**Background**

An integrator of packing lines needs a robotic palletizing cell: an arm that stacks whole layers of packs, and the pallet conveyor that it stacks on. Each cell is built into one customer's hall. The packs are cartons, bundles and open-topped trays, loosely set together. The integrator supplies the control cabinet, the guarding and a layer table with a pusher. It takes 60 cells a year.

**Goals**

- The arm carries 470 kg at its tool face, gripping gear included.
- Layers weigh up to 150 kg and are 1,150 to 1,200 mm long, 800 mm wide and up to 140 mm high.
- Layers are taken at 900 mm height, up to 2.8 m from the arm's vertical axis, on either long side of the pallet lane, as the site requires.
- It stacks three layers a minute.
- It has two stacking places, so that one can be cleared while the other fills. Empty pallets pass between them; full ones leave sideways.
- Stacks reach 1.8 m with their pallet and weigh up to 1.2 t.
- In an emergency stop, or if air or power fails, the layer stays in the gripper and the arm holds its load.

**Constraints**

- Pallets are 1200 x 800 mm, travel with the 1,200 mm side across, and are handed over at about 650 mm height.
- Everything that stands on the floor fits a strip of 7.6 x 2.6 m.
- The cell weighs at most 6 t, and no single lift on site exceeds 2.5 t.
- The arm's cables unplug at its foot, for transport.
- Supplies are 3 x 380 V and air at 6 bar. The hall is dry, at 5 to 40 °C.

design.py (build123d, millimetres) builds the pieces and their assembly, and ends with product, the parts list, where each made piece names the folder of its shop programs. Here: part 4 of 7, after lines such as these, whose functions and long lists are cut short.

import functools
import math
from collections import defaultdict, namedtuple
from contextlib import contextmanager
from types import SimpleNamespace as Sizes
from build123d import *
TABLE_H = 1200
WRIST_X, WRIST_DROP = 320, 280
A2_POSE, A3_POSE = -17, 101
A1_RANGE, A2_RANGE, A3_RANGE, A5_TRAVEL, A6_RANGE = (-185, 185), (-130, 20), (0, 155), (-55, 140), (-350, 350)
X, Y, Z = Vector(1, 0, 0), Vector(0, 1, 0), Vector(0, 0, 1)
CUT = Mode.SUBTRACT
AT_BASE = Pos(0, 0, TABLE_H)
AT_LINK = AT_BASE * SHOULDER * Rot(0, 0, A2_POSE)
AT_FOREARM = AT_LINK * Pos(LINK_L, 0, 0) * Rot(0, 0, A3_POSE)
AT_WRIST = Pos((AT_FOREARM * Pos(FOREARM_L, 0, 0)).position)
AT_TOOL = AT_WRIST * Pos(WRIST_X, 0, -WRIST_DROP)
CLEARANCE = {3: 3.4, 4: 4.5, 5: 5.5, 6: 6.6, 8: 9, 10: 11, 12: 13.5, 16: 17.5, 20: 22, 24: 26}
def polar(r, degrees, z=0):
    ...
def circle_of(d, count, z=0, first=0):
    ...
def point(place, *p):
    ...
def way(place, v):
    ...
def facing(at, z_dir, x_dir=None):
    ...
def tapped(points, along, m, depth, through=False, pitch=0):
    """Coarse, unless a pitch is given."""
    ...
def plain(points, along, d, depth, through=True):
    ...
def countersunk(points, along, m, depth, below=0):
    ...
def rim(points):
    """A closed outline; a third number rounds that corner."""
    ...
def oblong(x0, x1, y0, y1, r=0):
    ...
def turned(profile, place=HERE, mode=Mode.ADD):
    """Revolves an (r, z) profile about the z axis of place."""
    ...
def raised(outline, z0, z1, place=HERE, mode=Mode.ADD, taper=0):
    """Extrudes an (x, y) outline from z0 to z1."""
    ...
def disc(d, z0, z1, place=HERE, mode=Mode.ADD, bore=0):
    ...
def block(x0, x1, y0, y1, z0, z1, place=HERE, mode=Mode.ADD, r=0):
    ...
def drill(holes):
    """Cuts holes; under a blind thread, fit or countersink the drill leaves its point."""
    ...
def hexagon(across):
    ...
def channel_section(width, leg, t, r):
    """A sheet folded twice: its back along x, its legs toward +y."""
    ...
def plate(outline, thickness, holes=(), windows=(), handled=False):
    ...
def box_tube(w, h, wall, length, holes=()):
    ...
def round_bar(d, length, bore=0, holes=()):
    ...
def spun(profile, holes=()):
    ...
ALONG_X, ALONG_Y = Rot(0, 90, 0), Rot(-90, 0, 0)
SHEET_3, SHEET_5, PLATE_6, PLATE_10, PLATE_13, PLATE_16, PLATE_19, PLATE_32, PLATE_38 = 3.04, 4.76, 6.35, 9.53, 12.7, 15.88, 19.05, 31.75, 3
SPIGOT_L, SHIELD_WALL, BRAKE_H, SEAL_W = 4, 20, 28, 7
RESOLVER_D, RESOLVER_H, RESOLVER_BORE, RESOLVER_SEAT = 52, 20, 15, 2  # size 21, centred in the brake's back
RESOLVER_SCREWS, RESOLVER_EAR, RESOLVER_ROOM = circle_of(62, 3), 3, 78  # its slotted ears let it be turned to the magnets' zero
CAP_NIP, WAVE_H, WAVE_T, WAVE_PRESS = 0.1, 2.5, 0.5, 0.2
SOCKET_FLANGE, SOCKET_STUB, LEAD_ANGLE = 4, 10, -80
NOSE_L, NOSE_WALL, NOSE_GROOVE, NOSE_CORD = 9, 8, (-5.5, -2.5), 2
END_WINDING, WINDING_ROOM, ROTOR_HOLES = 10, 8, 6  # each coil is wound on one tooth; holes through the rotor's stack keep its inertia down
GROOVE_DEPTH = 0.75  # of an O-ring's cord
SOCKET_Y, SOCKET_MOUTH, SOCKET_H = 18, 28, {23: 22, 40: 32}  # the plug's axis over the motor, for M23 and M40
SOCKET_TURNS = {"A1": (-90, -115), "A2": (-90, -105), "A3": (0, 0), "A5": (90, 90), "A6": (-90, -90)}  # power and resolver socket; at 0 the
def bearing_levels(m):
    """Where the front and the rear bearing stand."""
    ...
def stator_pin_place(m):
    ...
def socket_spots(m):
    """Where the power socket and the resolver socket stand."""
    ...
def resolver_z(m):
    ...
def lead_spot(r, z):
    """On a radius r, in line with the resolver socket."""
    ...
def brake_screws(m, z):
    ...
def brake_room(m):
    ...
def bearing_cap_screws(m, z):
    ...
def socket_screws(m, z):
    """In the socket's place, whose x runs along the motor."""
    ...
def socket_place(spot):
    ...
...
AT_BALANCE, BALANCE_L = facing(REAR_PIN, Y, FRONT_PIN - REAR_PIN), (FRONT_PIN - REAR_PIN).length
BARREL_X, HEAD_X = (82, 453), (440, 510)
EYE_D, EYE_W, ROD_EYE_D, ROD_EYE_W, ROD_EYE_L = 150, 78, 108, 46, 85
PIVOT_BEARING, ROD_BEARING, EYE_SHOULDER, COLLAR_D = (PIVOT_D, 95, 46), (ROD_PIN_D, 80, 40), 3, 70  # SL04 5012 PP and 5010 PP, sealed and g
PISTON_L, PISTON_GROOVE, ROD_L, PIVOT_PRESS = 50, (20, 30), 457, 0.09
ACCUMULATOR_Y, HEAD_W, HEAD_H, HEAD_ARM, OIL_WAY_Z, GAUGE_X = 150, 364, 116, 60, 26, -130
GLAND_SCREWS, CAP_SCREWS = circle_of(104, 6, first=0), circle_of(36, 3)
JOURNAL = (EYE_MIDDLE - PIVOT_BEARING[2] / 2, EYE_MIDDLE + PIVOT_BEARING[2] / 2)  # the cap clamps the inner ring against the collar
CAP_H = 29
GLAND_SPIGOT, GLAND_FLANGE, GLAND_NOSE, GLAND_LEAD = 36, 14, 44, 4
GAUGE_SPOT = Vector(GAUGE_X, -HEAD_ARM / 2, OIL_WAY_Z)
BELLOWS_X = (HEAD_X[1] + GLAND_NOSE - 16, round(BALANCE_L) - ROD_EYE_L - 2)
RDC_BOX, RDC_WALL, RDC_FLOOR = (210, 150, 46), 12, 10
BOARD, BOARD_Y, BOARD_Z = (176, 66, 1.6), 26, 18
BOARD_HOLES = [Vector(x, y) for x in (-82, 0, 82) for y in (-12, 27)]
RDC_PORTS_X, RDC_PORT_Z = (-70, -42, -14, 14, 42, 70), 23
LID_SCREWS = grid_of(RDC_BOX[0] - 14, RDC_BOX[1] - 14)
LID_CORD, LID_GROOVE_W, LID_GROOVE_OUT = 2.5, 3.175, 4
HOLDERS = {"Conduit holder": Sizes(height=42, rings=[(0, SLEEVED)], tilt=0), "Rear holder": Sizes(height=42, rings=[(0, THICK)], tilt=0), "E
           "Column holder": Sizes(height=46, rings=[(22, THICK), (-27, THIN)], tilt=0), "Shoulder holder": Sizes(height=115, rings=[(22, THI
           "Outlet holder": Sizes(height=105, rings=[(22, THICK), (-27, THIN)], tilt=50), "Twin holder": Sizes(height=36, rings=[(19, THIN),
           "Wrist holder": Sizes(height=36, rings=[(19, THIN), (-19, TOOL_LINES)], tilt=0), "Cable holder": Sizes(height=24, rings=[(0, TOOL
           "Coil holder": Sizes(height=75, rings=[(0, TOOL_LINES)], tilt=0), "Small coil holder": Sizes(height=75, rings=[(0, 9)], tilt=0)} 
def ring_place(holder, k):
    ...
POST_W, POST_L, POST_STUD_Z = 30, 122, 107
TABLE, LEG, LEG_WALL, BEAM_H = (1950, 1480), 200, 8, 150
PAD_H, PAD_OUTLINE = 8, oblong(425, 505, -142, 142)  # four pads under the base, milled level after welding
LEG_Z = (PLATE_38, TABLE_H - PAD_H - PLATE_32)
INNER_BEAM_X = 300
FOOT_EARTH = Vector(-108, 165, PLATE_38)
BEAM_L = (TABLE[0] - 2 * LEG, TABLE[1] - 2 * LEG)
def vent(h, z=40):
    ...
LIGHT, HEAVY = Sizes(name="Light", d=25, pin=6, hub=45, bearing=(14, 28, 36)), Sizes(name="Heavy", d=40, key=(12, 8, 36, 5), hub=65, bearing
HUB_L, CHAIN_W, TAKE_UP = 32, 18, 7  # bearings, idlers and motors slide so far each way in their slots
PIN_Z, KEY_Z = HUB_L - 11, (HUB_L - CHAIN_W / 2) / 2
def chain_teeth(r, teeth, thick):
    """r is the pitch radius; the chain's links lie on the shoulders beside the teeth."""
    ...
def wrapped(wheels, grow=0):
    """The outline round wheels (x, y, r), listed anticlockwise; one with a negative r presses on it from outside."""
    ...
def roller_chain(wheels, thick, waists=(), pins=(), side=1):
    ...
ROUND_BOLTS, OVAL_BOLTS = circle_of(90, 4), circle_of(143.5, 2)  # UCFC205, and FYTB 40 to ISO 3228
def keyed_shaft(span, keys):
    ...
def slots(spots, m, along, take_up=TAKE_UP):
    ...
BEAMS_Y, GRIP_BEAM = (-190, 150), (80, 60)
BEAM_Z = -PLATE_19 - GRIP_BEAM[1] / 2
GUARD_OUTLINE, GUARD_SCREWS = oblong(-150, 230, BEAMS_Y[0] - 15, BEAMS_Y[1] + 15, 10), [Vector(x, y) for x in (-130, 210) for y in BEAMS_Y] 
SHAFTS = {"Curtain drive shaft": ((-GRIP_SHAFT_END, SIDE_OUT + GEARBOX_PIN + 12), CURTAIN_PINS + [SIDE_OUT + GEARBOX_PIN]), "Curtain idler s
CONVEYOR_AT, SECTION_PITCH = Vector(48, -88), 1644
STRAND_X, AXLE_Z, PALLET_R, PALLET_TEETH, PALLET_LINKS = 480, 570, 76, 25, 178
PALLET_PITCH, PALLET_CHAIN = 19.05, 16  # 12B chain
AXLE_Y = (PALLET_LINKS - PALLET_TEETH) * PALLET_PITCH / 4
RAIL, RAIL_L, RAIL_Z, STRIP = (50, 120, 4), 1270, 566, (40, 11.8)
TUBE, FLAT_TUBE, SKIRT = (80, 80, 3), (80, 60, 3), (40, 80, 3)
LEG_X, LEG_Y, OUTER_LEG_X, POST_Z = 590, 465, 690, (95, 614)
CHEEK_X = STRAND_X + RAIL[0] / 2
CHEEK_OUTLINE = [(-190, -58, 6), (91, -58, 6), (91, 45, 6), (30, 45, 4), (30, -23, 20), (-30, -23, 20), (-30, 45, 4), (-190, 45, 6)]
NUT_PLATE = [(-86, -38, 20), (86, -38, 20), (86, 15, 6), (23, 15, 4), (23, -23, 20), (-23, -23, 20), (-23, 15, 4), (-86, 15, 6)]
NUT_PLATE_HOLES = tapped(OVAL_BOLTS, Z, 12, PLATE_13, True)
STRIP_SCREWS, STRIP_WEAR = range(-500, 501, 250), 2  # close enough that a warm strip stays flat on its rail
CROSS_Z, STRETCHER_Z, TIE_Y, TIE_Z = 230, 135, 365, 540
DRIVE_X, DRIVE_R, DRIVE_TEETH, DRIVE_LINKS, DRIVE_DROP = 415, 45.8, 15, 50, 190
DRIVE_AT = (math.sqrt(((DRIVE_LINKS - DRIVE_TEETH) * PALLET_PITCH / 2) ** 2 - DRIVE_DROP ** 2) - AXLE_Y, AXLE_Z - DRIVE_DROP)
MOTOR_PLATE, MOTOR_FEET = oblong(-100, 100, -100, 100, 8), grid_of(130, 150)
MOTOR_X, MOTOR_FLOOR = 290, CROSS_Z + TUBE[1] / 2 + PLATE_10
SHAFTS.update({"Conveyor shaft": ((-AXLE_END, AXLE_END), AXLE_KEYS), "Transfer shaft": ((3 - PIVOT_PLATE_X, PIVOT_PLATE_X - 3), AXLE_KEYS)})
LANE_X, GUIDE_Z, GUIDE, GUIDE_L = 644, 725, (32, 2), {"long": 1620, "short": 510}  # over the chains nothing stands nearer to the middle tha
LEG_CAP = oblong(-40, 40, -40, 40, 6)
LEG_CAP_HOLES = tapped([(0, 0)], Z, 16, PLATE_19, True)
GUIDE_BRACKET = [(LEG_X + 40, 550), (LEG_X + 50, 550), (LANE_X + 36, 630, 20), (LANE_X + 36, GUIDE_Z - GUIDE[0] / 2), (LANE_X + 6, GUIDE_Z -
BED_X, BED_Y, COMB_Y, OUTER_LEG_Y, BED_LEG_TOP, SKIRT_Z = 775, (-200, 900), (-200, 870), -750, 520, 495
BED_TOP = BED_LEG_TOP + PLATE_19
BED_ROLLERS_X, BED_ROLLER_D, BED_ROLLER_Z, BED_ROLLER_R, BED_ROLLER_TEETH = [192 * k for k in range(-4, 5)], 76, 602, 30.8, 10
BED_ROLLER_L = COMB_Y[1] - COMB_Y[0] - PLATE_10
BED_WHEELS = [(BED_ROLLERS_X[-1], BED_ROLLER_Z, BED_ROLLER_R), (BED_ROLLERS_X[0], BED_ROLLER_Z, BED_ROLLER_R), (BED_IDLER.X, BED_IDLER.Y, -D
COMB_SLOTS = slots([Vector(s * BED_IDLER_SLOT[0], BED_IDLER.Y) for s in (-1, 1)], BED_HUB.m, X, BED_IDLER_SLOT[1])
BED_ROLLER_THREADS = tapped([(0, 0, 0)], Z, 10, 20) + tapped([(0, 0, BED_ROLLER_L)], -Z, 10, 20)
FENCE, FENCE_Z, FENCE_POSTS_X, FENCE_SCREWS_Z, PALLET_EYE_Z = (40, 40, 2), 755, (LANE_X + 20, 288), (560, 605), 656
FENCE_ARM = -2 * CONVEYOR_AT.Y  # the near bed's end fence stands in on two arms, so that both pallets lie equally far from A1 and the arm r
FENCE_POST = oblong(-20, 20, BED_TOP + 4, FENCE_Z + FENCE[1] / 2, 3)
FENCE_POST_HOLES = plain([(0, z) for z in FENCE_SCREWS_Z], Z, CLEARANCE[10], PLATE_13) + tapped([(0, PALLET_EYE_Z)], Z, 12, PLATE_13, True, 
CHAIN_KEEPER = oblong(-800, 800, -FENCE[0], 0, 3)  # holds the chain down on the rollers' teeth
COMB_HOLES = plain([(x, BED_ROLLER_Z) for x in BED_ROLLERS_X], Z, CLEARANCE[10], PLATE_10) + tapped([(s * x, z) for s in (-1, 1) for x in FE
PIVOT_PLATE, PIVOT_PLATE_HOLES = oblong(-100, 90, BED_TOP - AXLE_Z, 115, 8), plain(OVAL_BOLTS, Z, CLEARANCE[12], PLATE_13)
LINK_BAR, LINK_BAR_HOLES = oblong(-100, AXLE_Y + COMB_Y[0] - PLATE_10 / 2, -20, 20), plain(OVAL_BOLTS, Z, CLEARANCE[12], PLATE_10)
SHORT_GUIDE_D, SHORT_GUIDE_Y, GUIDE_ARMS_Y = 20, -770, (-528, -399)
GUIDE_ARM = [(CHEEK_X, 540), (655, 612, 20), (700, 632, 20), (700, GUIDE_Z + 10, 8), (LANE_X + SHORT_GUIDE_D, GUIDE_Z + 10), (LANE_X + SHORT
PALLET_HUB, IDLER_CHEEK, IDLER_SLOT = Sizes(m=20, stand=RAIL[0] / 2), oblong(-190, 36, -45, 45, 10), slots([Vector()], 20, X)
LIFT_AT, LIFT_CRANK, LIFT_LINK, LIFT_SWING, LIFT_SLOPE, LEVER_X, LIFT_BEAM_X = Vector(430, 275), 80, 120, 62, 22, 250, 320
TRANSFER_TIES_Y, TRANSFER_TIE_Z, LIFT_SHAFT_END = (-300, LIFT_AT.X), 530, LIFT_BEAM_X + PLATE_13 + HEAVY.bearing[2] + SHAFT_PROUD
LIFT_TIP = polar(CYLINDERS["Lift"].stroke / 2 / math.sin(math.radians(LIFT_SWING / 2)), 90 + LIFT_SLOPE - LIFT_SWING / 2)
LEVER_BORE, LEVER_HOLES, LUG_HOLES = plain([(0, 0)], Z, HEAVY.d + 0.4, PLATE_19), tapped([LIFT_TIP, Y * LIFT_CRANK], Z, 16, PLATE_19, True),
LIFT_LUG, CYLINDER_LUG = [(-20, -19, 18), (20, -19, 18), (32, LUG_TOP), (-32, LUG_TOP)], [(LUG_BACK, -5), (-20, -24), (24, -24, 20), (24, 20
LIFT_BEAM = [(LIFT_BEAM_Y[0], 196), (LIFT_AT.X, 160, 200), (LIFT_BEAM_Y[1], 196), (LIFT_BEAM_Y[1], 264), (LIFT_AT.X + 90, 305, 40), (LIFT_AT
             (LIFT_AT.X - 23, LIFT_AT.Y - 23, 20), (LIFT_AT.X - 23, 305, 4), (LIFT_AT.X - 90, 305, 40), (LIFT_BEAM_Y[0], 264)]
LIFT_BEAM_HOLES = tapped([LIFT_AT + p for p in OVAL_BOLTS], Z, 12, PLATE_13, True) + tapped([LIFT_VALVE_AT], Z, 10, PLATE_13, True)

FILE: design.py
LIFT_VALVE_PORTS = {key: Vector(36 * k, -42, 22) for k, key in enumerate(("air", "0", "1", "2", "3"), -2)}
TRAY, TRAY_X, TRAY_L, TRAY_WIRE = (150, 55), 470, 6500, 5
TIE_MOUNT_H = 8
TIE_MOUNTS = [CONVEYOR_AT + Vector(x, LEG_Y - SECTION_PITCH / 2 - TUBE[0] / 2, CROSS_Z) for x in (350, 0, -350)]
SWITCH_BOX, SWITCH_BOX_SCREWS = (300, 255, 150), [Vector(-185, y) for y in (-100, 100)]
SWITCH_BOX_GLANDS = [Vector(x, 85, -18) for x in range(-120, 126, 35)] + [Vector(x, 112, -18) for x in (-102, -68, -34)]  # the first is an M25, for the motors' supply
AIR_PORTS = {"supply": (Vector(168, 10, 100), -Y), "onward": (Vector(-168, -50, 80), -X), "arm": (Vector(-135, -SWITCH_BOX[1] / 2 - 18, 100), -Y),
             "far": (Vector(-135, -SWITCH_BOX[1] / 2 - 18, 50), -Y)}
TERMINAL_BOX, TERMINAL_Y, TERMINAL_SCREWS = (110, 96, 60), -220, [Vector(x, 0) for x in (-64, 64)]
TERMINAL_GLANDS = [Vector(x, -TERMINAL_BOX[1] / 2 - 18, 35) for x in (-25, 25)]
SENSOR_REACH, SENSOR_Z = 112, 160
TUBES = {"Conveyor leg": (TUBE, POST_Z[1] - POST_Z[0]), "Bed leg": (TUBE, BED_LEG_TOP - POST_Z[0]), "Leg stub": (TUBE, LEG_X - 40 - CHEEK_X), "Rail tie": (FLAT_TUBE, 2 * STRAND_X - RAIL[0]), "Leg tie": (TUBE, 2 * LEG_X - 80),
         "Stretcher": (TUBE, 2 * LEG_Y - 80), "Outer tie": (TUBE, 2 * OUTER_LEG_X - 80), "Bed tie": (TUBE, 2 * BED_X - 80), "Bed stretcher": (TUBE, BED_Y[1] - BED_Y[0] - 80),
         "Bed skirt": (SKIRT, BED_Y[1] - BED_Y[0] - 80), "Link tube": (TUBE, BED_Y[0] - OUTER_LEG_Y - 80), "Bed guide": (FENCE, COMB_Y[1] - COMB_Y[0] - PLATE_13), "Fence arm": (FENCE, FENCE_ARM)}
LEG_SCREWS_Z = [220 + p.Y for p in SWITCH_BOX_SCREWS]
RIVET_NUT, RIVET_NUT_THREAD = (9, 14), tapped([(0, 0, -5)], -Z, 6, 9, True)
RAIL_HOLES = plain([(0, RAIL[1] / 2, RAIL_L / 2 + y) for y in STRIP_SCREWS], -Y, RIVET_NUT[0], RAIL[2]) + plain([(RAIL[0] / 2, 0, RAIL_L / 2 - TERMINAL_Y + p.X) for p in TERMINAL_SCREWS], -X, RIVET_NUT[0], RAIL[2])
STRIP_HOLES = countersunk([(0, STRIP[1], RAIL_L / 2 + y) for y in STRIP_SCREWS], -Y, 6, STRIP[1], STRIP_WEAR)


def tube_holes(name):
    (w, h, wall), length = TUBES[name]
    if name == "Conveyor leg":
        return plain([(w / 2, 0, z) for z in LEG_SCREWS_Z], -X, RIVET_NUT[0], wall)
    if name in ("Leg tie", "Bed tie"):
        return plain([(0, h / 2, length / 2 + TRAY_X)], -Y, RIVET_NUT[0], wall)
    return [] if name == "Bed guide" else vent(h, length / 2)


def rivet_nut():
    d, length = RIVET_NUT  # without the bulge that setting raises behind the tube's wall
    return spun([(3.4, 0), (d / 2, 0), (d / 2, -length), (3, -length), (3, RIVET_NUT_THREAD[0].at.Z), (3.4, RIVET_NUT_THREAD[0].at.Z)])


def frame_tube(name):
    section, length = TUBES[name]
    return box_tube(*section, length, tube_holes(name))


def make_conveyor_leg():
    return frame_tube("Conveyor leg")


def make_bed_leg():
    return frame_tube("Bed leg")


def make_leg_stub():
    return frame_tube("Leg stub")


def make_rail_tie():
    return frame_tube("Rail tie")


def make_leg_tie():
    return frame_tube("Leg tie")


def make_stretcher():
    return frame_tube("Stretcher")


def make_outer_tie():
    return frame_tube("Outer tie")


def make_bed_tie():
    return frame_tube("Bed tie")


def make_bed_stretcher():
    return frame_tube("Bed stretcher")


def make_bed_skirt():
    return frame_tube("Bed skirt")


def make_link_tube():
    return frame_tube("Link tube")


def make_bed_guide():
    return frame_tube("Bed guide")


def make_fence_arm():
    return frame_tube("Fence arm")


def make_chain_rail():
    return box_tube(*RAIL, RAIL_L, RAIL_HOLES)


def make_wear_strip():
    with BuildPart() as strip:
        block(-STRIP[0] / 2, STRIP[0] / 2, 0, STRIP[1], 0, RAIL_L)
        drill(STRIP_HOLES)
    return strip.part


def make_nut_plate():
    return plate(NUT_PLATE, PLATE_13, NUT_PLATE_HOLES)


def make_bearing_cheek():
    return plate(CHEEK_OUTLINE, PLATE_10, windows=slots(OVAL_BOLTS, 12, X))


def make_leg_cap():
    return plate(LEG_CAP, PLATE_19, LEG_CAP_HOLES)


def make_motor_plate():
    return plate(MOTOR_PLATE, PLATE_10, windows=slots(MOTOR_FEET, 10, Y))


def make_conveyor_shaft():
    return keyed_shaft(*SHAFTS["Conveyor shaft"])


def make_transfer_shaft():
    return keyed_shaft(*SHAFTS["Transfer shaft"])


def make_lift_shaft():
    return spun(oblong(0, HEAVY.d / 2, -LIFT_SHAFT_END, LIFT_SHAFT_END))


def lift_lever_outline():
    return wrapped([(0, 0, 34), (LIFT_TIP.X, LIFT_TIP.Y, 19), (0, LIFT_CRANK, 22)]).outer_wire()


def make_lift_lever():
    return plate(lift_lever_outline(), PLATE_19, LEVER_BORE + LEVER_HOLES)


def make_lift_lug():
    return plate(LIFT_LUG, PLATE_19, LUG_HOLES)


def make_cylinder_lug():
    return plate(CYLINDER_LUG, PLATE_19, LUG_HOLES)


def make_lift_beam():
    return plate(LIFT_BEAM, PLATE_13, LIFT_BEAM_HOLES, handled=True)


def lift_valve():
    with BuildPart() as valve:
        disc(10, -12, 0)
        block(-86, 86, -30, 30, 0, 36, r=4)
        for mouth in LIFT_VALVE_PORTS.values():
            raised(hexagon(17), 0, 13, facing(mouth, Y))
    return valve.part


def make_pivot_plate():
    return plate(PIVOT_PLATE, PLATE_13, PIVOT_PLATE_HOLES)


def make_link_bar():
    return plate(LINK_BAR, PLATE_10, LINK_BAR_HOLES, handled=True)


def make_idler_cheek():
    return plate(IDLER_CHEEK, PLATE_10, windows=IDLER_SLOT)


def make_fence_post():
    return plate(FENCE_POST, PLATE_13, FENCE_POST_HOLES)


def make_chain_keeper():
    return plate(CHAIN_KEEPER, PLATE_6, handled=True)


def make_guide_bracket():
    return plate(GUIDE_BRACKET, PLATE_10)


def make_guide_arm():
    return plate(GUIDE_ARM, PLATE_10)


def make_long_guide():
    return round_bar(GUIDE[0], GUIDE_L["long"], GUIDE[0] - 2 * GUIDE[1])


def make_short_guide():
    return round_bar(SHORT_GUIDE_D, GUIDE_L["short"])


def guide_cap():
    r = GUIDE[0] / 2 - GUIDE[1] + 0.04
    return spun([(0, 0), (r - 2, 0), (r - 2, -14), (r - 1, -14), (r, -12), (r, 0), (GUIDE[0] / 2 - 0.5, 0), (GUIDE[0] / 2 - 0.5, 4, 3), (0, 4)])


def comb_outline():
    """The plate that carries a bed's rollers; the rails and their chains sink into its notches."""
    top, inner = BED_ROLLER_Z + 23, BED_X - TUBE[0] / 2
    half = [(280, BED_LEG_TOP, 60), (STRAND_X - 60, 375, 30), (STRAND_X + 60, 375, 30), (inner, 450), (inner, BED_TOP), (inner + TUBE[0], BED_TOP), (inner + TUBE[0], top, 10),
            (STRAND_X + 30, top, 4), (STRAND_X + 30, 445, 10), (STRAND_X - 30, 445, 10), (STRAND_X - 30, top, 4)]
    return half + [(-x, *rest) for x, *rest in half[::-1]]


def make_roller_comb():
    return plate(comb_outline(), PLATE_10, COMB_HOLES, COMB_SLOTS, handled=True)


def bed_roller():
    r, wheel = BED_ROLLER_D / 2, BED_ROLLER_L - CHAIN_W
    with BuildPart() as roller:
        turned([(0, 4), (r, 4, 3), (r, wheel - 16, 3), (20, wheel - 16), (20, BED_ROLLER_L - 4), (0, BED_ROLLER_L - 4)])
        add(Pos(0, 0, wheel) * chain_teeth(BED_ROLLER_R, BED_ROLLER_TEETH, PALLET_CHAIN))
        disc(20.1, 0, BED_ROLLER_L, mode=CUT)
    return roller.part


def roller_axle():
    end = [(0, 0), (13, 0), (13, 3.9), (10, 3.9)]
    return spun(end + [(r, BED_ROLLER_L - z) for r, z in end[::-1]], BED_ROLLER_THREADS)


def bed_chain():
    return roller_chain(BED_WHEELS, PALLET_CHAIN)


def pallet_chain():
    return roller_chain([(AXLE_Y, 0, PALLET_R), (-AXLE_Y, 0, PALLET_R)], PALLET_CHAIN, [(2 * PALLET_PITCH * k, PALLET_R + PALLET_CHAIN / 2) for k in range(-18, 19)])


def drive_chain():
    return roller_chain([(-AXLE_Y, AXLE_Z, DRIVE_R), (*DRIVE_AT, DRIVE_R)], PALLET_CHAIN)


def gearmotor():
    """Its feet stand on z = 0, its shaft points along +x."""
    axis = Pos(0, 0, DRIVE_AT[1] - MOTOR_FLOOR) * ALONG_X
    with BuildPart() as unit:
        block(-85, 85, -92, 92, 0, 14, r=8)
        block(-80, 80, -58, 58, 14, 170, r=18)
        turned([(0, -330), (76, -330, 22), (76, -260), (68, -260), (68, -100), (80, -100), (80, -78), (0, -78)], axis)
        raised([tuple(polar(76 if k % 4 < 2 else 66, 6 * k))[:2] for k in range(60)], -255, -105, axis)
        block(-225, -135, -45, 45, 160, 215, r=8)
        turned([(0, 20), (24, 20), (24, 50), (HEAVY.d / 2 + 0.05, 50), (HEAVY.d / 2 + 0.05, 81), (0, 81)], axis, CUT)
        drill(plain(MOTOR_FEET, Z, CLEARANCE[10], 14))
    return unit.part


def gearmotor_shaft():
    with BuildPart() as shaft:
        add(keyed_shaft((30, DRIVE_X - MOTOR_X + 12), [DRIVE_X - MOTOR_X - KEY_Z]))
        disc(47, 20.05, 49.95)
    return shaft.part


def levelling_foot():
    return spun([(0, 0), (70, 0), (70, 6), (16, 12), (14, 24), (8, 24), (8, 120), (0, 120)], plain([(54, 0)], Z, 14, 12))


TRAY_SCREWS_Y = [s * y for s in (-1, 1) for y in (SECTION_PITCH / 2 - LEG_Y, 1.5 * SECTION_PITCH + BED_Y[0])]


def wire_tray():
    (w, h), wire = TRAY, TRAY_WIRE
    with BuildPart() as tray:
        with BuildSketch(Plane.XZ):
            with Locations(*[(x, wire / 2) for x in (-w / 4, w / 4)], *[(s * (w - wire) / 2, z) for s in (-1, 1) for z in (h / 2, h - wire / 2)]):
                Rectangle(wire, wire)
        extrude(amount=TRAY_L / 2, both=True)
        hoop = Plane.XZ * Face(rim(channel_section(w, h, wire, 3)))
        add([Solid.extrude(Pos(0, y) * hoop, Y * wire) for y in range(50 - TRAY_L // 2, TRAY_L // 2, 200)])
        for y in TRAY_SCREWS_Y:
            block(-w / 4, w / 4, y - 15, y + 15, 0, wire)
        drill(plain([(0, y) for y in TRAY_SCREWS_Y], Z, CLEARANCE[6], wire))
    return tray.part


def tie_mount():
    with BuildPart() as mount:
        block(-14, 14, -14, 14, 0, 3, r=3)
        block(-8, 8, -4, 4, 3, TIE_MOUNT_H)
        block(-4, 4, -4, 4, 3, TIE_MOUNT_H - 2, mode=CUT)
    return mount.part


def junction_box():
    w, h, deep = SWITCH_BOX
    with BuildPart() as box:
        block(-w / 2, w / 2, -h / 2, h / 2, 0, deep - 18, r=4)
        block(4 - w / 2, w / 2 - 4, 4 - h / 2, h / 2 - 4, deep - 18, deep, r=6)
        disc(24, deep, deep + 8, Pos(w / 2 - 45, 0))
        for p in SWITCH_BOX_SCREWS:
            block(p.X - 15, 0, p.Y - 20, p.Y + 20, 0, 3, r=4)
        block(w / 2, w / 2 + 30, 28, 50, 88, 112, r=4)
        for mouth, out in [*((p, -Z) for p in SWITCH_BOX_GLANDS), *AIR_PORTS.values()]:
            raised(hexagon(30 if mouth is SWITCH_BOX_GLANDS[0] else 20), 0, 19, facing(mouth, -out))
        drill(plain(SWITCH_BOX_SCREWS, Z, CLEARANCE[6], 3))
    return box.part


def terminal_box():
    w, h, deep = TERMINAL_BOX
    with BuildPart() as box:
        block(-w / 2, w / 2, -h / 2, h / 2, 0, deep - 12, r=6)
        block(-w / 2 - 1, w / 2 + 1, -h / 2 - 1, h / 2 + 1, deep - 12, deep, r=7)
        block(-w / 2 - 18, w / 2 + 18, -12, 12, 0, 3, r=4)
        for mouth in TERMINAL_GLANDS:
            raised(hexagon(17), 0, 19, facing(mouth, Y))
        drill(plain(TERMINAL_SCREWS, Z, CLEARANCE[6], 3))
    return box.part


def sensor_post(head):
    """A cranked post with a photocell or a reflector that looks toward -x."""
    deep, w, h = head
    with BuildPart() as post:
        disc(16, -18, 0)
        block(-12, SENSOR_REACH + 12, -12, 12, 0, 6, r=6)
        disc(12, 0, SENSOR_Z, Pos(SENSOR_REACH, 0))
        block(-deep / 2, deep / 2, -w / 2, w / 2, SENSOR_Z - h / 2, SENSOR_Z + h / 2, Pos(SENSOR_REACH, 0), r=3)
    return post.part


# ---------------------------------------------------------------- putting it together
PLACES, BODIES, STEPS = defaultdict(list), defaultdict(list, cell=[]), [[]]
JOINS, JOINTS, COUPLES, DRIVES, LOOPS, STOPS, SPRINGS, FOLLOWERS, MOUNTED = [], [], [], [], [], [], [], [], []
SOCKETS, HOLDS, MOTOR_SEATS = {}, {}, {}
# The arm's cap screws are grade 12.9. Screws and studs go in with thread locker; "glue" in a motor is retaining compound.


def copy_of(piece, place, body):
    PLACES[piece].append(place)
    BODIES[body].append(f"{piece}-{len(PLACES[piece])}")
    return BODIES[body][-1]


def step(names, come, travel=300):
    STEPS[-1].append({"put": names, "from": come, "travel": travel} if STEPS[-1] else {"put": names})
    return names


def put(piece, place, body, come=None, travel=300, **joins):
    """Places one copy, which comes along its own z unless told otherwise; weld=, press= and so on name what it is joined to."""
    name = step([copy_of(piece, place, body)], way(place, Z) if come is None else come, travel)[0]
    for kind, others in joins.items():
        JOINS.extend([name, other, kind] for other in ([others] if isinstance(others, str) else others))
    return name


def put_in_place(piece, place, body, how="threaded"):
    STEPS[-1].append({"put": [copy_of(piece, place, body)], "in_place": how})
    return BODIES[body][-1]


def screws(m, length, place, spots, body, out=Z, kind="Screw"):
    return step([copy_of(f"{kind} M{m}x{length}", place * facing(p, out), body) for p in spots], way(place, out), length + 5)


@contextmanager
def aside(name, come, travel=400):
    """What is built on the bench, and then fitted as one."""
    STEPS.append([])
    yield
    steps = STEPS.pop()
    first = all("group" in s for s in STEPS[-1])
    STEPS[-1] += [{"group": name, "steps": steps}, {"put": ["@" + name]} if first else {"put": ["@" + name], "from": come, "travel": travel}]


def hinge(name, on, moves, place, **more):
    JOINTS.append({"name": name, "type": "hinge", "on": on, "moves": moves, "at": place.position, "axis": way(place, Z), **more})


def geared(follows, drive, ratio, *between):
    COUPLES.append({"follows": follows, "drive": drive, "ratio": ratio, "between": list(between), "unit": True})


def by_way_of(*moves):
    """Gives the last step a way of several moves, from its place outward."""
    STEPS[-1][-1] = {"put": STEPS[-1][-1]["put"], "path": list(moves)}


def fit_holder(key, kind, place, body):
    name = put(kind, place, body, travel=20)
    for k in range(len(HOLDERS[kind].rings)):
        ring = place * ring_place(HOLDERS[kind], k)
        HOLDS[key + ("_tool" if k else "")] = {"by": name, "at": ring.position, "along": way(ring, Z)}


def fit_motor(g, place, body):
    """place is the motor's seat."""
    m, rotor, up = g.motor, f"{g.name} rotor", way(place, Z)
    level, (front, rear) = lambda z: place * Pos(0, 0, z), bearing_levels(m)
    rings = lambda z: [copy_of(f"{m.name} bearing inner", level(z), rotor), copy_of(f"{m.name} bearing outer", level(z), body)]
    with aside(f"{g.name} motor", up):
        flange = put(f"{m.name} motor flange", place, body)
        put(f"{m.name} wave spring", level(front - WAVE_H), body, travel=30)
        with aside(rotor, up):
            shaft_ = put(f"{m.name} motor shaft", place, rotor)
            magnets = put(f"{m.name} rotor", place, rotor, press=shaft_)
            JOINS.append([step(rings(front), -up, 100)[0], shaft_, "press"])
        put(f"{m.name} shaft seal", level(1 - SPIGOT_L), body, -up, 80, press=flange)
        with aside(f"{g.name} stator", up):
            housing = put(f"{m.name} motor housing", place, body)
            stator = put(f"{m.name} stator", place, body, press=housing)
            put("Stator pin", place * stator_pin_place(m), body, travel=30, press=housing)
        with aside(f"{g.name} shield", up):
            shield = put(f"{m.name} motor shield", place, body)
            JOINS.append([step(rings(rear), -up, 40)[0], shaft_, "press"])
            put(f"{m.name} bearing cap", level(rear - SHEET_5), body, -up, 20)
            screws(4, 30, place, bearing_cap_screws(m, m.housing + SHIELD_WALL), body, kind="Flat screw")
        brake, (gear_key, brake_key) = level(m.housing + SHIELD_WALL), (place * at for _, at in keyseats(m))
        put(f"{m.name} brake key", brake_key, rotor, press=shaft_)
        by_way_of(way(place, X * 10), up * 60)
        brake_name = "A1" if g is A1 else m.name  # A1 has a weaker brake of the same size
        hub, magnet = step([copy_of(f"{brake_name} brake disc", brake, rotor), copy_of(f"{brake_name} brake magnet", brake, body)], up, 100)
        JOINS.append([hub, shaft_, "glue"])
        screws(5, 40, brake, brake_screws(m, BRAKE_H), body)
        seat_ = level(resolver_z(m))
        put("Resolver rotor", seat_, rotor, travel=40)
        put("Resolver washer", seat_ * Pos(0, 0, RESOLVER_H), rotor, travel=20)
        screws(6, 16, seat_, [(0, 0, RESOLVER_H + 1.6)], rotor)
        resolver = put("Resolver stator", seat_, body, travel=40)
        screws(4, 10, seat_ * Pos(0, 0, RESOLVER_SEAT + RESOLVER_EAR), RESOLVER_SCREWS, body)
        power, signal = (place * socket_place(spot) for spot in socket_spots(m))  # both are wired while the shield is open
        heads = [at * Rot(0, 0, turn) for at, turn in zip((power, signal), SOCKET_TURNS[g.name])]
        sockets = [put(f"{g.name} power socket", power, body, travel=30)]
        screws(m.socket[1], 10, power, socket_screws(m, SOCKET_FLANGE), body)
        sockets.append(put("Resolver socket", heads[1], body, travel=30))
        for kind, socket, plug, at in zip(("power", "resolver"), sockets, (m.plug, 23), heads):
            key, pins = f"{g.name}_{kind}", {"by": f"M{plug} 6", "fitted_in_place": True}
            SOCKETS[key] = {"on": socket, "at": point(at, SOCKET_MOUTH, 0, SOCKET_H[plug]), "out": way(at, X), "keyed": f"{kind} insert", **pins}
            SOCKETS[f"{key}_pins"] = {"on": shield, "drawn": socket, "at": point(at, 0, 0, -SOCKET_STUB), "out": way(at, -Z), **pins}
        for key, on, spot, out in (("winding", stator, polar(brake_room(m) / 2 - 6, LEAD_ANGLE, m.housing - WINDING_ROOM), Z), ("brake", magnet, polar(m.brake[1] / 2 - 6, LEAD_ANGLE, resolver_z(m) + RESOLVER_SEAT), Z),
                                   ("coils", resolver, lead_spot(RESOLVER_D / 2, resolver_z(m) + 8), X)):
            SOCKETS[f"{g.name}_{key}"] = {"on": on, "by": "lead", "at": point(place, spot), "out": way(place, out)}
        put(f"{m.name} motor cover", place, body, travel=100)
        for part, z in (("tie rod", m.flange - m.tie[2] + m.tie[1]), ("dome nut", m.cover)):
            step([copy_of(f"{m.name} {part}", place * Pos(p), body) for p in circle_of(m.tie_circle, 4, z)], up, 350)
        put(f"{m.name} key", gear_key, rotor, travel=20, press=shaft_)
        put_in_place(f"{m.name} flange seal", level(sum(NOSE_GROOVE) / 2), body, "opened")
        driver = put(f"{g.name} pinion" if g.hollow else f"{g.name} input gear", level(-g.seat), rotor, -up, 100)
        put("Set screw", level(-g.seat) * facing(pinion_sizes(g).screw, -X), rotor, travel=20)
    screws(*m.bolt, place, circle_of(m.bolt_circle, 4, m.flange, 45), body)
    hinge(rotor, body, rotor, place)
    MOTOR_SEATS[g.name] = place
    return Sizes(by=[stator, magnets], pinion=driver)


def fit_reducer(g, place, case_body, carrier_body, sense):
    """Fits a reducer to the link that carries its motor; sense is 1 where the carrier is on the link further out."""
    s, n, up = inside(g), g.name, way(place, Z)
    input_body = f"{n} centre gear" if g.hollow else f"{n} rotor"
    with aside(f"{n} reducer", -up):
        parts = [copy_of(f"{n} pin ring", place, case_body), copy_of(f"{n} carrier", place, carrier_body), copy_of(f"{n} output seal", place * Pos(0, 0, g.nose + 1), case_body),
                 *(copy_of(f"{n} main bearing", place * Pos(0, 0, z), case_body) for z in (s.low - s.race_w, s.high))]
        for k, spot in enumerate(circle_of(2 * g.cranks, 3), 1):
            parts.append(copy_of(f"{n} crankshaft", place * Pos(spot), f"{n} crank {k}"))
            hinge(f"{n} crank {k}", carrier_body, f"{n} crank {k}", place * Pos(spot + Z * s.high))
        for k, side in enumerate((1, -1)):
            centre = place * Pos(side * s.throw, 0, s.discs[k])
            parts.append(copy_of(f"{n} cycloid disc", centre * Rot(0, 0, 180 * k), f"{n} disc {k + 1}"))
            hinge(f"{n} disc {k + 1}", f"{n} crank 1", f"{n} disc {k + 1}", centre * Pos(g.cranks, 0, s.thick / 2))
            geared(f"{n} disc {k + 1}", n, RING_PINS * sense, parts[-1], parts[0])
        for k in (1, 2, 3):
            geared(f"{n} crank {k}", f"{n} disc 2", -1, f"{n} crankshaft-{k}", f"{n} cycloid disc-2")
        geared(input_body, f"{n} crank 1", -reducer_ratio(g) / RING_PINS, f"{n} input gear-1", f"{n} crankshaft-1")
        step(parts, up)
        put(f"{n} case seal", place * Pos(0, 0, g.flange[1] - GROOVE_DEPTH * CASE_CORD / 2), case_body, travel=150)
        for spot, body, part, come in zip(dowel_spots(g), (case_body, carrier_body), parts, (up, -up)):
            put("Small dowel", place * Pos(spot - Z * SMALL_DOWEL[1] / 2), body, come, 30, press=part)
        if n in STOP_BLOCKS:
            fit_stop(g, place, case_body)
        if g.hollow:
            put("Oil plug", place * drain_place(g), case_body, travel=20)
            parts.append(copy_of(f"{n} input gear", place, input_body))
            put(f"{n} wheel", place, input_body, travel=100)
            screws(6, 35 if g is A1 else 30, place, wheel_spots(g, g.wheel[1]), input_body)
            hinge(input_body, case_body, input_body, place * Pos(0, 0, g.wheel[0]))
    screws(*g.case_bolts[:2], place, case_spots(g, g.flange[0]), case_body, -Z)


def fit_axis(g, place, case_body, parent, child, travel, speed, motor_turn=0):
    """Adds the motor, and names the joint with its drive."""
    motor = fit_motor(g, place * Pos(motor_offset(g), 0, g.seat) * Rot(0, 0, motor_turn), case_body)
    hinge(g.name, parent, child, place, range=list(travel))
    JOINTS.insert(len(DRIVES), JOINTS.pop())
    if g.hollow:
        COUPLES.append({"follows": f"{g.name} rotor", "drive": f"{g.name} centre gear", "ratio": -g.spur[1] / g.spur[0], "between": [motor.pinion, f"{g.name} wheel-1"]})
    rated, peak = (min(borne, 100 * math.floor(torque * joint_ratio(g) * EFFICIENCY / 100)) for torque, borne in zip((g.motor.rated, g.motor.peak), REDUCER_BEARS[g.name]))
    DRIVES.append({"joint": g.name, "by": motor.by, "rated": rated, "peak": peak, "speed": speed, "brake": True})


EFFICIENCY = 0.85

REDUCER_BEARS = {"A1": (5000, 14000), "A2": (14000, 35000), "A3": (9000, 22500), "A5": (2500, 5000), "A6": (900, 2400)}  # N m, rated and peak; the amplifiers' current limits keep to them
A1_BRAKE = (50, 56)  # N m, rated and at most; with the gears' friction, 56 loads the reducer with 13.8 kN m in an emergency stop


def output_screws(g, place, wall, body):
    screws(*g.output_bolts[:2], place, output_spots(g, -wall), body, -Z)


def fit_plugs(place, spots, out, body):
    step([copy_of("Oil plug", place * facing(p, out), body) for p in spots], way(place, out), 20)


def plug_holes(casting, spots, out, body):
    place = PLACES[casting][0]
    JOINS.extend([plug, f"{casting}-1", "press"] for plug in step([copy_of("Hole plug", place * facing(p, out), body) for p in spots], way(place, out), 40))


def fit_gauge(kind, place, body):
    """place lies on the face that has the notch."""
    put(f"{kind} gauge cartridge", place * Pos(0, 0, 1), body, travel=GAUGE_REACH[kind] + 5)


def fit_stop(g, place, body):
    at, rim_r = place * stop_place(g), g.d / 2
    with aside(f"{g.name} stop", way(at, X), 120):
        stop = put(f"{g.name} stop block", at, body)
        for end in (-1, 1):
            put("Buffer", at * buffer_place(g, end), body, travel=30)
    for spot in stop_fixings(g, "screws", rim_r + STOP_W):
        screws(16, 60, at * spot, [(0, 0, 0)], body, kind="Flat screw")
    for spot in stop_fixings(g, "dowels", rim_r - STOP_DOWEL_IN):
        put("Stop dowel", at * spot, body, travel=70, press=[f"{g.name} pin ring-1", stop])


def fit_earth(key, place, out, body="cell", piece="Earth stud", **joins):
    SOCKETS[f"{key}_earth"] = {"on": put(piece, place, body, travel=20, **joins), "by": "ring M8", "at": point(place, 0, 0, EARTH_COLLAR), "out": out, "row": way(place, Z)}


def drum_screws(half):
    """Their toothed washers bite through the paint, and bond the drum to the base."""
    for a in DRUM_SCREW_ANGLES:
        at = AT_BASE * DRUM_HALVES[half] * facing(polar(DRUM_R, a, DRUM_SCREW_Z), polar(1, a))
        put("Toothed washer", at, "cell", travel=20)
        screws(6, 16, at, [Z * TOOTHED_WASHER[1]], "cell")


def build_table():
    under, (half_x, half_y) = LEG_Z[1] - BEAM_H / 2, ((size - LEG) / 2 for size in TABLE)
    with aside("table", Z):
        top = put("Table top", Pos(0, 0, LEG_Z[1]), "cell")
        long_ = {j: put("Long beam", facing((-BEAM_L[0] / 2, j * half_y, under), X, Y), "cell", -Z, weld=top) for j in (-1, 1)}
        short = {x: put("Short beam", facing((x, BEAM_L[1] / 2, under), -Y, X), "cell", -Z, weld=top) for x in (-half_x, -INNER_BEAM_X, INNER_BEAM_X, half_x)}
        for turn, (i, j) in enumerate(((1, 1), (-1, 1), (-1, -1), (1, -1))):
            corner = Vector(i * half_x, j * half_y)
            leg = put("Table leg", Pos(corner + Z * LEG_Z[0]), "cell", -Z, weld=[top, long_[j], short[i * half_x]])
            MOUNTED.append(put("Table foot", Pos(corner) * Rot(0, 0, 90 * turn), "cell", -Z, weld=leg))
            edge = LEG / 2 - 2 * LEG_WALL - PLATE_32 / 2
            for out, across, beam in ((X * i, Y * j, long_[j]), (Y * j, X * i, short[i * half_x])):
                normal = out.cross(Z)
                put("Foot rib", facing(corner + out * LEG / 2 - across * edge - normal * PLATE_32 / 2 + Z * PLATE_38, normal, out), "cell", out, 200, weld=[leg, MOUNTED[-1]])
                put("Table knee", facing(corner - out * LEG / 2 + across * edge - normal * PLATE_32 / 2 + Z * (under - BEAM_H / 2), normal, -out), "cell", across, 200, weld=[leg, beam])
        for turn in range(0, 360, 90):
            put("Base pad", Pos(0, 0, TABLE_H - PAD_H) * Rot(0, 0, turn), "cell", weld=top)
        for spot in LOCATING_SPOTS:
            put("Large dowel", AT_BASE * Pos(spot - Z * LARGE_DOWEL[1] / 2), "cell", travel=70, press=top)
        fit_earth("table", PLACES["Table foot"][1] * Pos(FOOT_EARTH), -Y)


def build_base_and_column():
    a1, notch_z = AT_BASE * AT_A1, COVER_Z[1] - GAUGE_REACH["Short"] - 1
    with aside("base and column", Z):
        put("Base", AT_BASE, "cell")
        fit_holder("deck", "Conduit holder", AT_BASE * facing(polar(LOOP_R, LOOP_FIXED, DECK[1]), Z, polar(1, LOOP_FIXED - 90)), "cell")
        for key, spot, out in zip(("base", "strap"), EARTH_SPOTS, (120, 180)):
            fit_earth(key, AT_BASE * Pos(spot), polar(1, out))
        with aside("drag ring", Z, 100):
            ring = put("Drag ring", AT_BASE * Pos(0, 0, DRAG_Z), "drag ring")
            dog = put("Drag dog", AT_BASE * Pos(0, 0, DRAG_Z + PLATE_38), "drag ring", weld=ring)
            dampers = [put("Crush damper", PLACES["Drag ring"][0] * place, "drag ring", travel=20) for place in DAMPERS]
        with aside("rear drum", polar(1, DRUM_REAR), 450):
            drum = put("Rear drum", AT_BASE * DRUM_HALVES["Rear drum"] * Pos(0, 0, SKIRT_H), "cell")
            put("Notch tab", AT_BASE * Pos(0, 0, notch_z - PLATE_13) * Rot(0, 0, A1_GAUGE_TURN), "cell", travel=30, weld=drum)
            at = AT_BASE * facing((-BOX_BACK, 0, BOX_Z[0]), Z, -Y)
            with aside("connector box", -X):
                box = put("Connector box", at, "cell", weld=drum)
                for spot in CLINCH_SPOTS:
                    put("Clinch nut", at * facing(spot + Y * SHEET_3, Y), "cell", travel=20, press=box)
                for key, place in BOX_STUDS.items():
                    fit_earth(key, at * place, -Z if key == "box" else Z, piece="Weld stud", weld=box)
            for z in (-SHEET_3, BOX_Z[1] - BOX_Z[0]):
                put("Connector box lid", at * Pos(0, 0, z), "cell", -X, weld=box)
            for key, (x, z) in INLETS.items():
                face = at * facing((x, 0, z), -Y, X)
                name, by = put("Power inlet" if key in ("motors", "tool") else "Round inlet", face, "cell", travel=40), INLET_PLUGS[key]
                SOCKETS[key] = {**({"on": name} if key == "air" else {"on": box, "drawn": name}), "by": by, "at": point(face, 0, 0, -12), "out": X}
                SOCKETS[f"{key}_plug"] = {"on": name, "by": by, "at": point(face, 0, 0, 28), "out": -X, **({} if key == "air" else {"keyed": f"{key} coding pins"}), **({"exit": -Z} if "heavy" in by else {})}
                screws(4, 10, face, [p + Z * 4 for p in INLET_SCREWS], "cell")
                if key in BOX_STUDS:
                    SOCKETS[f"{key}_frame"] = {"on": name, "by": "screw", "at": point(face, 0, -46, -12), "out": X}
            for end in ("motors", "motors_plug"):
                SOCKETS[end].update(amps=40, mm2=10)
        drum_screws("Rear drum")
        with aside("column", Z):
            put("Column", AT_BASE, "column")
            plug_holes("Column", COLUMN_HOLD_Z, Z, "column")
            plug_holes("Column", [p + Y * 8 for p in COLUMN_HOLD_Y], -Y, "column")
            fit_gauge("Short", AT_BASE * Pos(A1_GAUGE + Z * notch_z), "column")
            fit_reducer(A1, a1, "column", "cell", -1)
            put("A1 sleeve seal", a1 * Pos(0, 0, A1.lid - SEAL_W - 2), "column", press="Column-1")
            fit_holder("loop", "Conduit holder", AT_BASE * facing(polar(LOOP_R, LOOP_MOVING, COVER_Z[0]), -Z, polar(1, LOOP_MOVING + 90)), "column")
        seats = output_spots(A1, -BASE_WALL - HARD_WASHER[1])
        step([copy_of("Hardened washer", a1 * Pos(p), "cell") for p in seats], -Z, 20)
        screws(16, 70, a1, seats, "cell", -Z)
    for k in range(4):
        for piece, z in (("Base washer", 0), ("Base bolt", 4)):
            step([copy_of(piece, AT_BASE * Pos(p + Z * z), "cell") for p in ANCHOR_SPOTS[2 * k:2 * k + 2]], Z)
            by_way_of(Z * 85, polar(300, 90 * k))
    fit_plugs(AT_BASE, [A1_PORT], Z, "column")
    fit_plugs(AT_BASE, A2_PORTS, Y, "column")
    fit_axis(A1, a1, "column", "cell", "column", A1_RANGE, 84)
    hinge("drag ring", "cell", "drag ring", PLACES["Drag ring"][0] * Pos(0, 0, PLATE_38 / 2), range=[-DRAG_TRAVEL, DRAG_TRAVEL])
    STOPS.extend({"joint": "drag ring", "at": side * DRAG_TRAVEL, "between": [damper, "Base-1"]} for side, damper in zip((-1, 1), dampers))
    FOLLOWERS.append({"joint": "drag ring", "between": [dog, "Buffer-1", "Buffer-2"], "pushed": True})
    fit_holder("rear", "Rear holder", AT_BASE * facing(polar(LOOP_R, REAR_CLAMP_ANGLE, COVER_Z[1]), Z, polar(1, REAR_CLAMP_ANGLE + 90)), "column")
    fit_holder("column", "Column holder", AT_BASE * facing(COLUMN_CLAMP, Z, polar(1, -20)), "column")
    with aside("resolver box", -X, 100):
        put("Resolver box", AT_RDC, "column")
        step([copy_of("Board spacer", AT_RDC * Pos(p + Vector(0, BOARD_Y, RDC_FLOOR)), "column") for p in BOARD_HOLES], -X, 60)
        put("Resolver board", AT_RDC * Pos(0, BOARD_Y, BOARD_Z), "column", travel=60)
        screws(3, 6, AT_RDC * Pos(0, BOARD_Y, BOARD_Z + BOARD[2]), BOARD_HOLES, "column")
        for k, x in enumerate(RDC_PORTS_X, 1):
            at = AT_RDC * facing((x, -RDC_BOX[1] / 2, RDC_PORT_Z), -Y, X)
            HOLDS[f"gland{k}"] = {"by": put("Cable gland", at, "column", travel=30), "at": point(at, 0, 0, 10), "along": Z}
    step([copy_of("Sealing washer", AT_RDC * Pos(x, y, RDC_FLOOR), "column") for x, y in RDC_FIXINGS], -X, 60)
    screws(6, 20, AT_RDC * Pos(0, 0, RDC_FLOOR + 1.6), RDC_FIXINGS, "column")


AT_RDC = AT_BASE * facing((RDC_WALL_X, 0, RDC_Z), -X, -Y)


def fit_covers():
    put("Lid seal", AT_RDC * Pos(0, 0, RDC_BOX[2] - GROOVE_DEPTH * LID_CORD / 2), "column", travel=60)
    put("Resolver box lid", AT_RDC * Pos(0, 0, RDC_BOX[2]), "column", travel=60)
    screws(4, 12, AT_RDC * Pos(0, 0, RDC_BOX[2] + SHEET_3), LID_SCREWS, "column")
    put("Front drum", AT_BASE * DRUM_HALVES["Front drum"] * Pos(0, 0, SKIRT_H), "cell", -polar(1, DRUM_REAR), 450)
    drum_screws("Front drum")
    for half in DRUM_HALVES.values():
        at = AT_BASE * half * Rot(0, 0, 90) * Pos(0, 0, DRUM_TOP - RIM_H)
        put("Drum rim", at, "cell", way(at, X), 450)
        for a in RIM_SCREW_ANGLES:
            screws(4, 10, at, [polar(DRUM_R + SHEET_5, a, RIM_H / 2)], "cell", polar(1, a), "Flat screw")
    guard = AT_TOOL * Pos(0, 0, BEAM_Z - GRIP_BEAM[1] / 2 - SHEET_3)
    put("Cable guard", guard, "gripper")
    by_way_of(-Z * 20, -Y * 1100)
    screws(6, 16, guard, GUARD_SCREWS, "gripper", -Z)


def build_arm():
    a2, a3, a5, a6 = AT_BASE * AT_A2, AT_FOREARM * AT_A3, AT_WRIST * AT_A5, AT_WRIST * AT_A6
    fit_reducer(A2, a2, "column", "link arm", 1)
    fit_axis(A2, a2, "column", "column", "link arm", (a - A2_POSE for a in A2_RANGE), 78, 180)
    with aside("link arm", -Y):
        put("Link arm", AT_LINK, "link arm")
        for name, cam in CAMS.items():
            at = AT_LINK * cam_place(cam)
            put(f"{name} stop cam", at, "link arm", travel=80)
            for a in cam.screws:
                screws(10, round(cam.r - cam.hub.r + 18, -1), at, [polar(cam.r, a, PLATE_38 / 2)], "link arm", polar(1, a), "Flat screw")
            for a in cam.dowels:
                put("Cam dowel", at * facing(polar(cam.hub.r - CAM_DOWEL_IN, a, PLATE_38 / 2), polar(1, a)), "link arm", travel=90, press=["Link arm-1", f"{name} stop cam-1"])
        plug_holes("Link arm", [p - Z * (34 if k < 4 else 37) for k, p in enumerate(LINK_HOLD)], -Z, "link arm")
        fit_earth("link", AT_LINK * facing(LINK_EARTH, -Z), way(AT_LINK, -X), "link arm")
    for k in range(3):  # through the link's open end; under its face there are 170 for an angle head
        six = output_spots(A2, -HUBS[0].wall)[6 * k:6 * k + 6]
        screws(*A2.output_bolts[:2], a2, six, "link arm", -Z)
        inward = way(a2, Vector(-90, 0, -HUBS[0].wall) - (six[0] + six[-1]) / 2)
        by_way_of(-Y * 110, Z * inward.Z - Y * 5, X * inward.X, -Y * 300)
    with aside("forearm", Y):
        put("Forearm", AT_FOREARM, "forearm")
        fit_reducer(A3, a3, "forearm", "link arm", -1)
        fit_plugs(AT_FOREARM, A3_PORTS, Z, "forearm")
        plug_holes("Forearm", [p - Z * (A5_WALL - 4) for p in FOREARM_HOLD], -Z, "forearm")
        fit_earth("forearm", AT_FOREARM * facing(FOREARM_EARTH, -Z), way(AT_FOREARM, -Y), "forearm")
        for place in HORN_BUFFERS:
            put("Buffer", AT_FOREARM * place, "forearm", travel=30)
        fit_axis(A3, a3, "forearm", "link arm", "forearm", (a - A3_POSE for a in A3_RANGE), 73)
        post = AT_FOREARM * facing(POST_SPOT, -Z, polar(1, -110))
        with aside("elbow holder", -Y, 100):
            put("Holder post", post, "forearm")
            fit_holder("elbow", "Elbow holder", post * facing((POST_W, 0, POST_STUD_Z), X, -Z), "forearm")
        screws(12, 140, post, [(0, 0, POST_L)], "forearm")
        for key, spot in zip(("upper", "lower"), FOREARM_CLAMPS):
            fit_holder(key, "Twin holder", AT_FOREARM * facing(spot, -Z, polar(1, 10)), "forearm")
    output_screws(A3, a3, HUBS[1].wall, "link arm")
    for key, spot in zip(("Shoulder", "Outlet"), LINK_CLAMPS):
        fit_holder(key.lower(), f"{key} holder", AT_LINK * facing(spot, -Z, X), "link arm")
        by_way_of(-Y * 45, way(AT_LINK, -X * 420) if key == "Shoulder" else -Y * 200)
    with aside("wrist", Y):
        put("Wrist housing", AT_WRIST, "wrist")
        fit_reducer(A5, a5, "wrist", "forearm", -1)
        fit_reducer(A6, a6, "wrist", "gripper", 1)
        put("A6 sleeve seal", a6 * Pos(0, 0, A6.lid - SEAL_W - 2), "wrist", press="Wrist housing-1")
        fit_plugs(AT_WRIST, A5_PORTS, Y, "wrist")
        fit_plugs(AT_WRIST, A6_PORTS, Z, "wrist")
        plug_holes("Wrist housing", WRIST_HOLD_Y, Y, "wrist")
        plug_holes("Wrist housing", [p - Y * (WRIST_WEB_Y[1] - WRIST_WEB_Y[0]) for p in WRIST_HOLD_Y], -Y, "wrist")
        fit_axis(A5, a5, "wrist", "forearm", "wrist", A5_TRAVEL, 151, -90)
        fit_axis(A6, a6, "wrist", "wrist", "gripper", A6_RANGE, 177, 90)
        with aside("tool flange", -Z, 60):
            flange = put("Tool flange", AT_TOOL, "gripper")
            put("Dowel", AT_TOOL * Pos(TOOL_DOWEL - Z * 14), "gripper", -Z, 40, press=flange)
        output_screws(A6, a6, FLANGE_H - TOOL_RECESS, "gripper")
        top, tube_at = AT_WRIST * Pos(WRIST_X, 0, WRIST_TOP), AT_TOOL * Pos(0, 0, CABLE_TUBE_Z)
        with aside("cable tube", Z, 200):
            tube = put("Cable tube", tube_at, "wrist")
            put("Tube flange", top, "wrist", travel=20, weld=tube)
            put("Bell mouth", tube_at * Pos(0, 0, CABLE_TUBE[1]), "wrist", travel=20, press=tube)
        screws(5, 10, top * Pos(0, 0, SHEET_3), TUBE_SCREWS, "wrist")
        pad = a6 * A6_PAD * Plane.YZ.location
        put("Gauge block", pad, "wrist", travel=20)
        screws(6, 25, pad, [(0, p.Z, PLATE_16) for p in A6_PAD_SCREWS], "wrist")
        fit_gauge("Short", a6 * facing(polar(TOOL_D / 2, -45, A6_GAUGE_Z), polar(1, -45)), "wrist")
        fit_holder("wrist", "Wrist holder", AT_WRIST * facing(WRIST_CLAMP, Z, polar(1, 60)), "wrist")
        at = AT_WRIST * AT_COUPLING
        coupling = put("Tool coupling", at, "wrist", travel=20)
        for key, (mouth, out) in COUPLING_PORTS.items():
            SOCKETS[key] = {"on": coupling, "by": {"lines_in": "screw", "lines_out": "M23 16"}.get(key, "fitting"), "at": point(at, mouth), "out": way(at, out)}
        SOCKETS["lines_out"].update(exit=way(at, Y), fitted_in_place=True)
    output_screws(A5, a5, A5_WALL, "forearm")
    for cam, place, body in zip(CAMS.values(), (a2, a3), ("column", "forearm")):
        fit_gauge("Long", place * stop_place(cam.hub.gear) * stop_gauge(cam.hub.gear, cam.hub.r), body)
    fit_gauge("Long", AT_FOREARM * AT_HORN * facing((A5.d / 2 + 1, 0, A5_GAUGE_Z), X), "forearm")


def fit_eye_bearing(kind, size, x, eye, body, pin_body):
    at = AT_BALANCE * Pos(x, 0, -size[2] / 2)
    outer, _ = step([copy_of(f"{kind} bearing outer", at, body), copy_of(f"{kind} bearing inner", at, pin_body)], Y, 100)
    JOINS.append([outer, eye, "press"])


def build_counterbalance():
    pivot, lug, along = AT_BASE * AT_PIVOT * Pos(0, 0, PIVOT_FACE), AT_LINK * Pos(LUG + Z * LUG_FACE), way(AT_BALANCE, X)
    axial = lambda x: AT_BALANCE * facing((x, 0, 0), X, Y)
    rod_x = BALANCE_L - ROD_EYE_L - ROD_L
    put("Pivot pin", pivot, "column", -Y, 100, press="Column-1")
    behind = pivot * Pos(0, 0, PIVOT_DEPTH + PIVOT_FLOOR)  # a screw keeps the pin from walking out under its changing load
    put("Pivot washer", behind, "column", travel=100)
    screws(20, 45, behind, [(0, 0, 6)], "column")
    STEPS.append([])
    eye = put("Rear eye", AT_BALANCE, "barrel")
    barrel = put("Barrel", axial(BARREL_X[0]), "barrel", weld=eye)
    put("Cylinder head", axial(HEAD_X[0]), "barrel", weld=barrel)
    fit_eye_bearing("Pivot", PIVOT_BEARING, 0, eye, "barrel", "column")
    with aside("piston", along, 500):
        put("Piston rod", axial(rod_x), "rod")
        put("Rod stud", axial(rod_x + 25), "rod", -along)
        put("Piston", axial(rod_x - PISTON_L), "rod", -along)
        put_in_place("Piston seal", axial(rod_x - PISTON_L + PISTON_GROOVE[0]), "rod", "opened")
    with aside("gland", along, 500):
        gland = put("Gland", axial(HEAD_X[1]), "barrel")
        put("Rod seal", axial(HEAD_X[1] - GLAND_SPIGOT), "barrel", -along, press=gland)
        put_in_place("Gland seal", axial(HEAD_X[1] - 18), "barrel", "opened")
    screws(10, 30, axial(HEAD_X[1] + GLAND_FLANGE), GLAND_SCREWS, "barrel")
    with aside("bellows", along):
        boot = put("Bellows", axial(BELLOWS_X[0]), "barrel", press=gland)
        put("Band clamp", axial(BELLOWS_X[0] + 3) * Rot(0, 0, 90), "barrel", -along, 30, clamp=boot)
    put("Rod stud", axial(BALANCE_L - ROD_EYE_L + 25), "rod")
    with aside("rod eye", along):
        rod_eye = put("Rod eye", AT_BALANCE * Pos(BALANCE_L, 0), "rod")
        fit_eye_bearing("Rod", ROD_BEARING, BALANCE_L, rod_eye, "rod", "link arm")
    head = axial(HEAD_X[0])
    for side in (-1, 1):
        put("Accumulator", head * facing((side * ACCUMULATOR_Y, 0, 0), -Z), "barrel", travel=20)
        put("Bleed plug" if side < 0 else "Filling valve", head * facing((side * HEAD_W / 2, 0, OIL_WAY_Z), X * side, Y), "barrel", travel=30)
    put("Pressure gauge", head * facing(GAUGE_SPOT, -Y), "barrel", travel=30)
    steps = STEPS.pop()
    STEPS[-1] += [{"group": "counterbalance", "steps": steps}, {"put": ["@counterbalance"], "turn": {"at": REAR_PIN, "axis": Y, "angle": -16}, "from": -Y, "travel": 300}]
    put("Rod pin", lug, "link arm", -Y, 150)
    screws(8, 20, lug * Pos(0, 0, -8), PIN_SCREWS, "link arm", -Z)
    cap = pivot * Pos(0, 0, JOURNAL[0])
    put("Pivot cap", cap, "column", -Y, 50)
    screws(8, 45, cap * Pos(0, 0, -CAP_H), CAP_SCREWS, "column", -Z)
    hinge("balance pivot", "column", "barrel", AT_BALANCE)
    JOINTS.append({"name": "balance rod", "type": "slide", "on": "barrel", "moves": "rod", "at": axial(HEAD_X[1]).position, "axis": along, "range": [-190, 122]})
    LOOPS.append({"between": ["rod", "link arm"], "at": FRONT_PIN, "axis": Y})
    SPRINGS.append({"copy": boot, "from": ["barrel", axial(BELLOWS_X[0]).position], "to": ["rod", axial(BELLOWS_X[1]).position]})
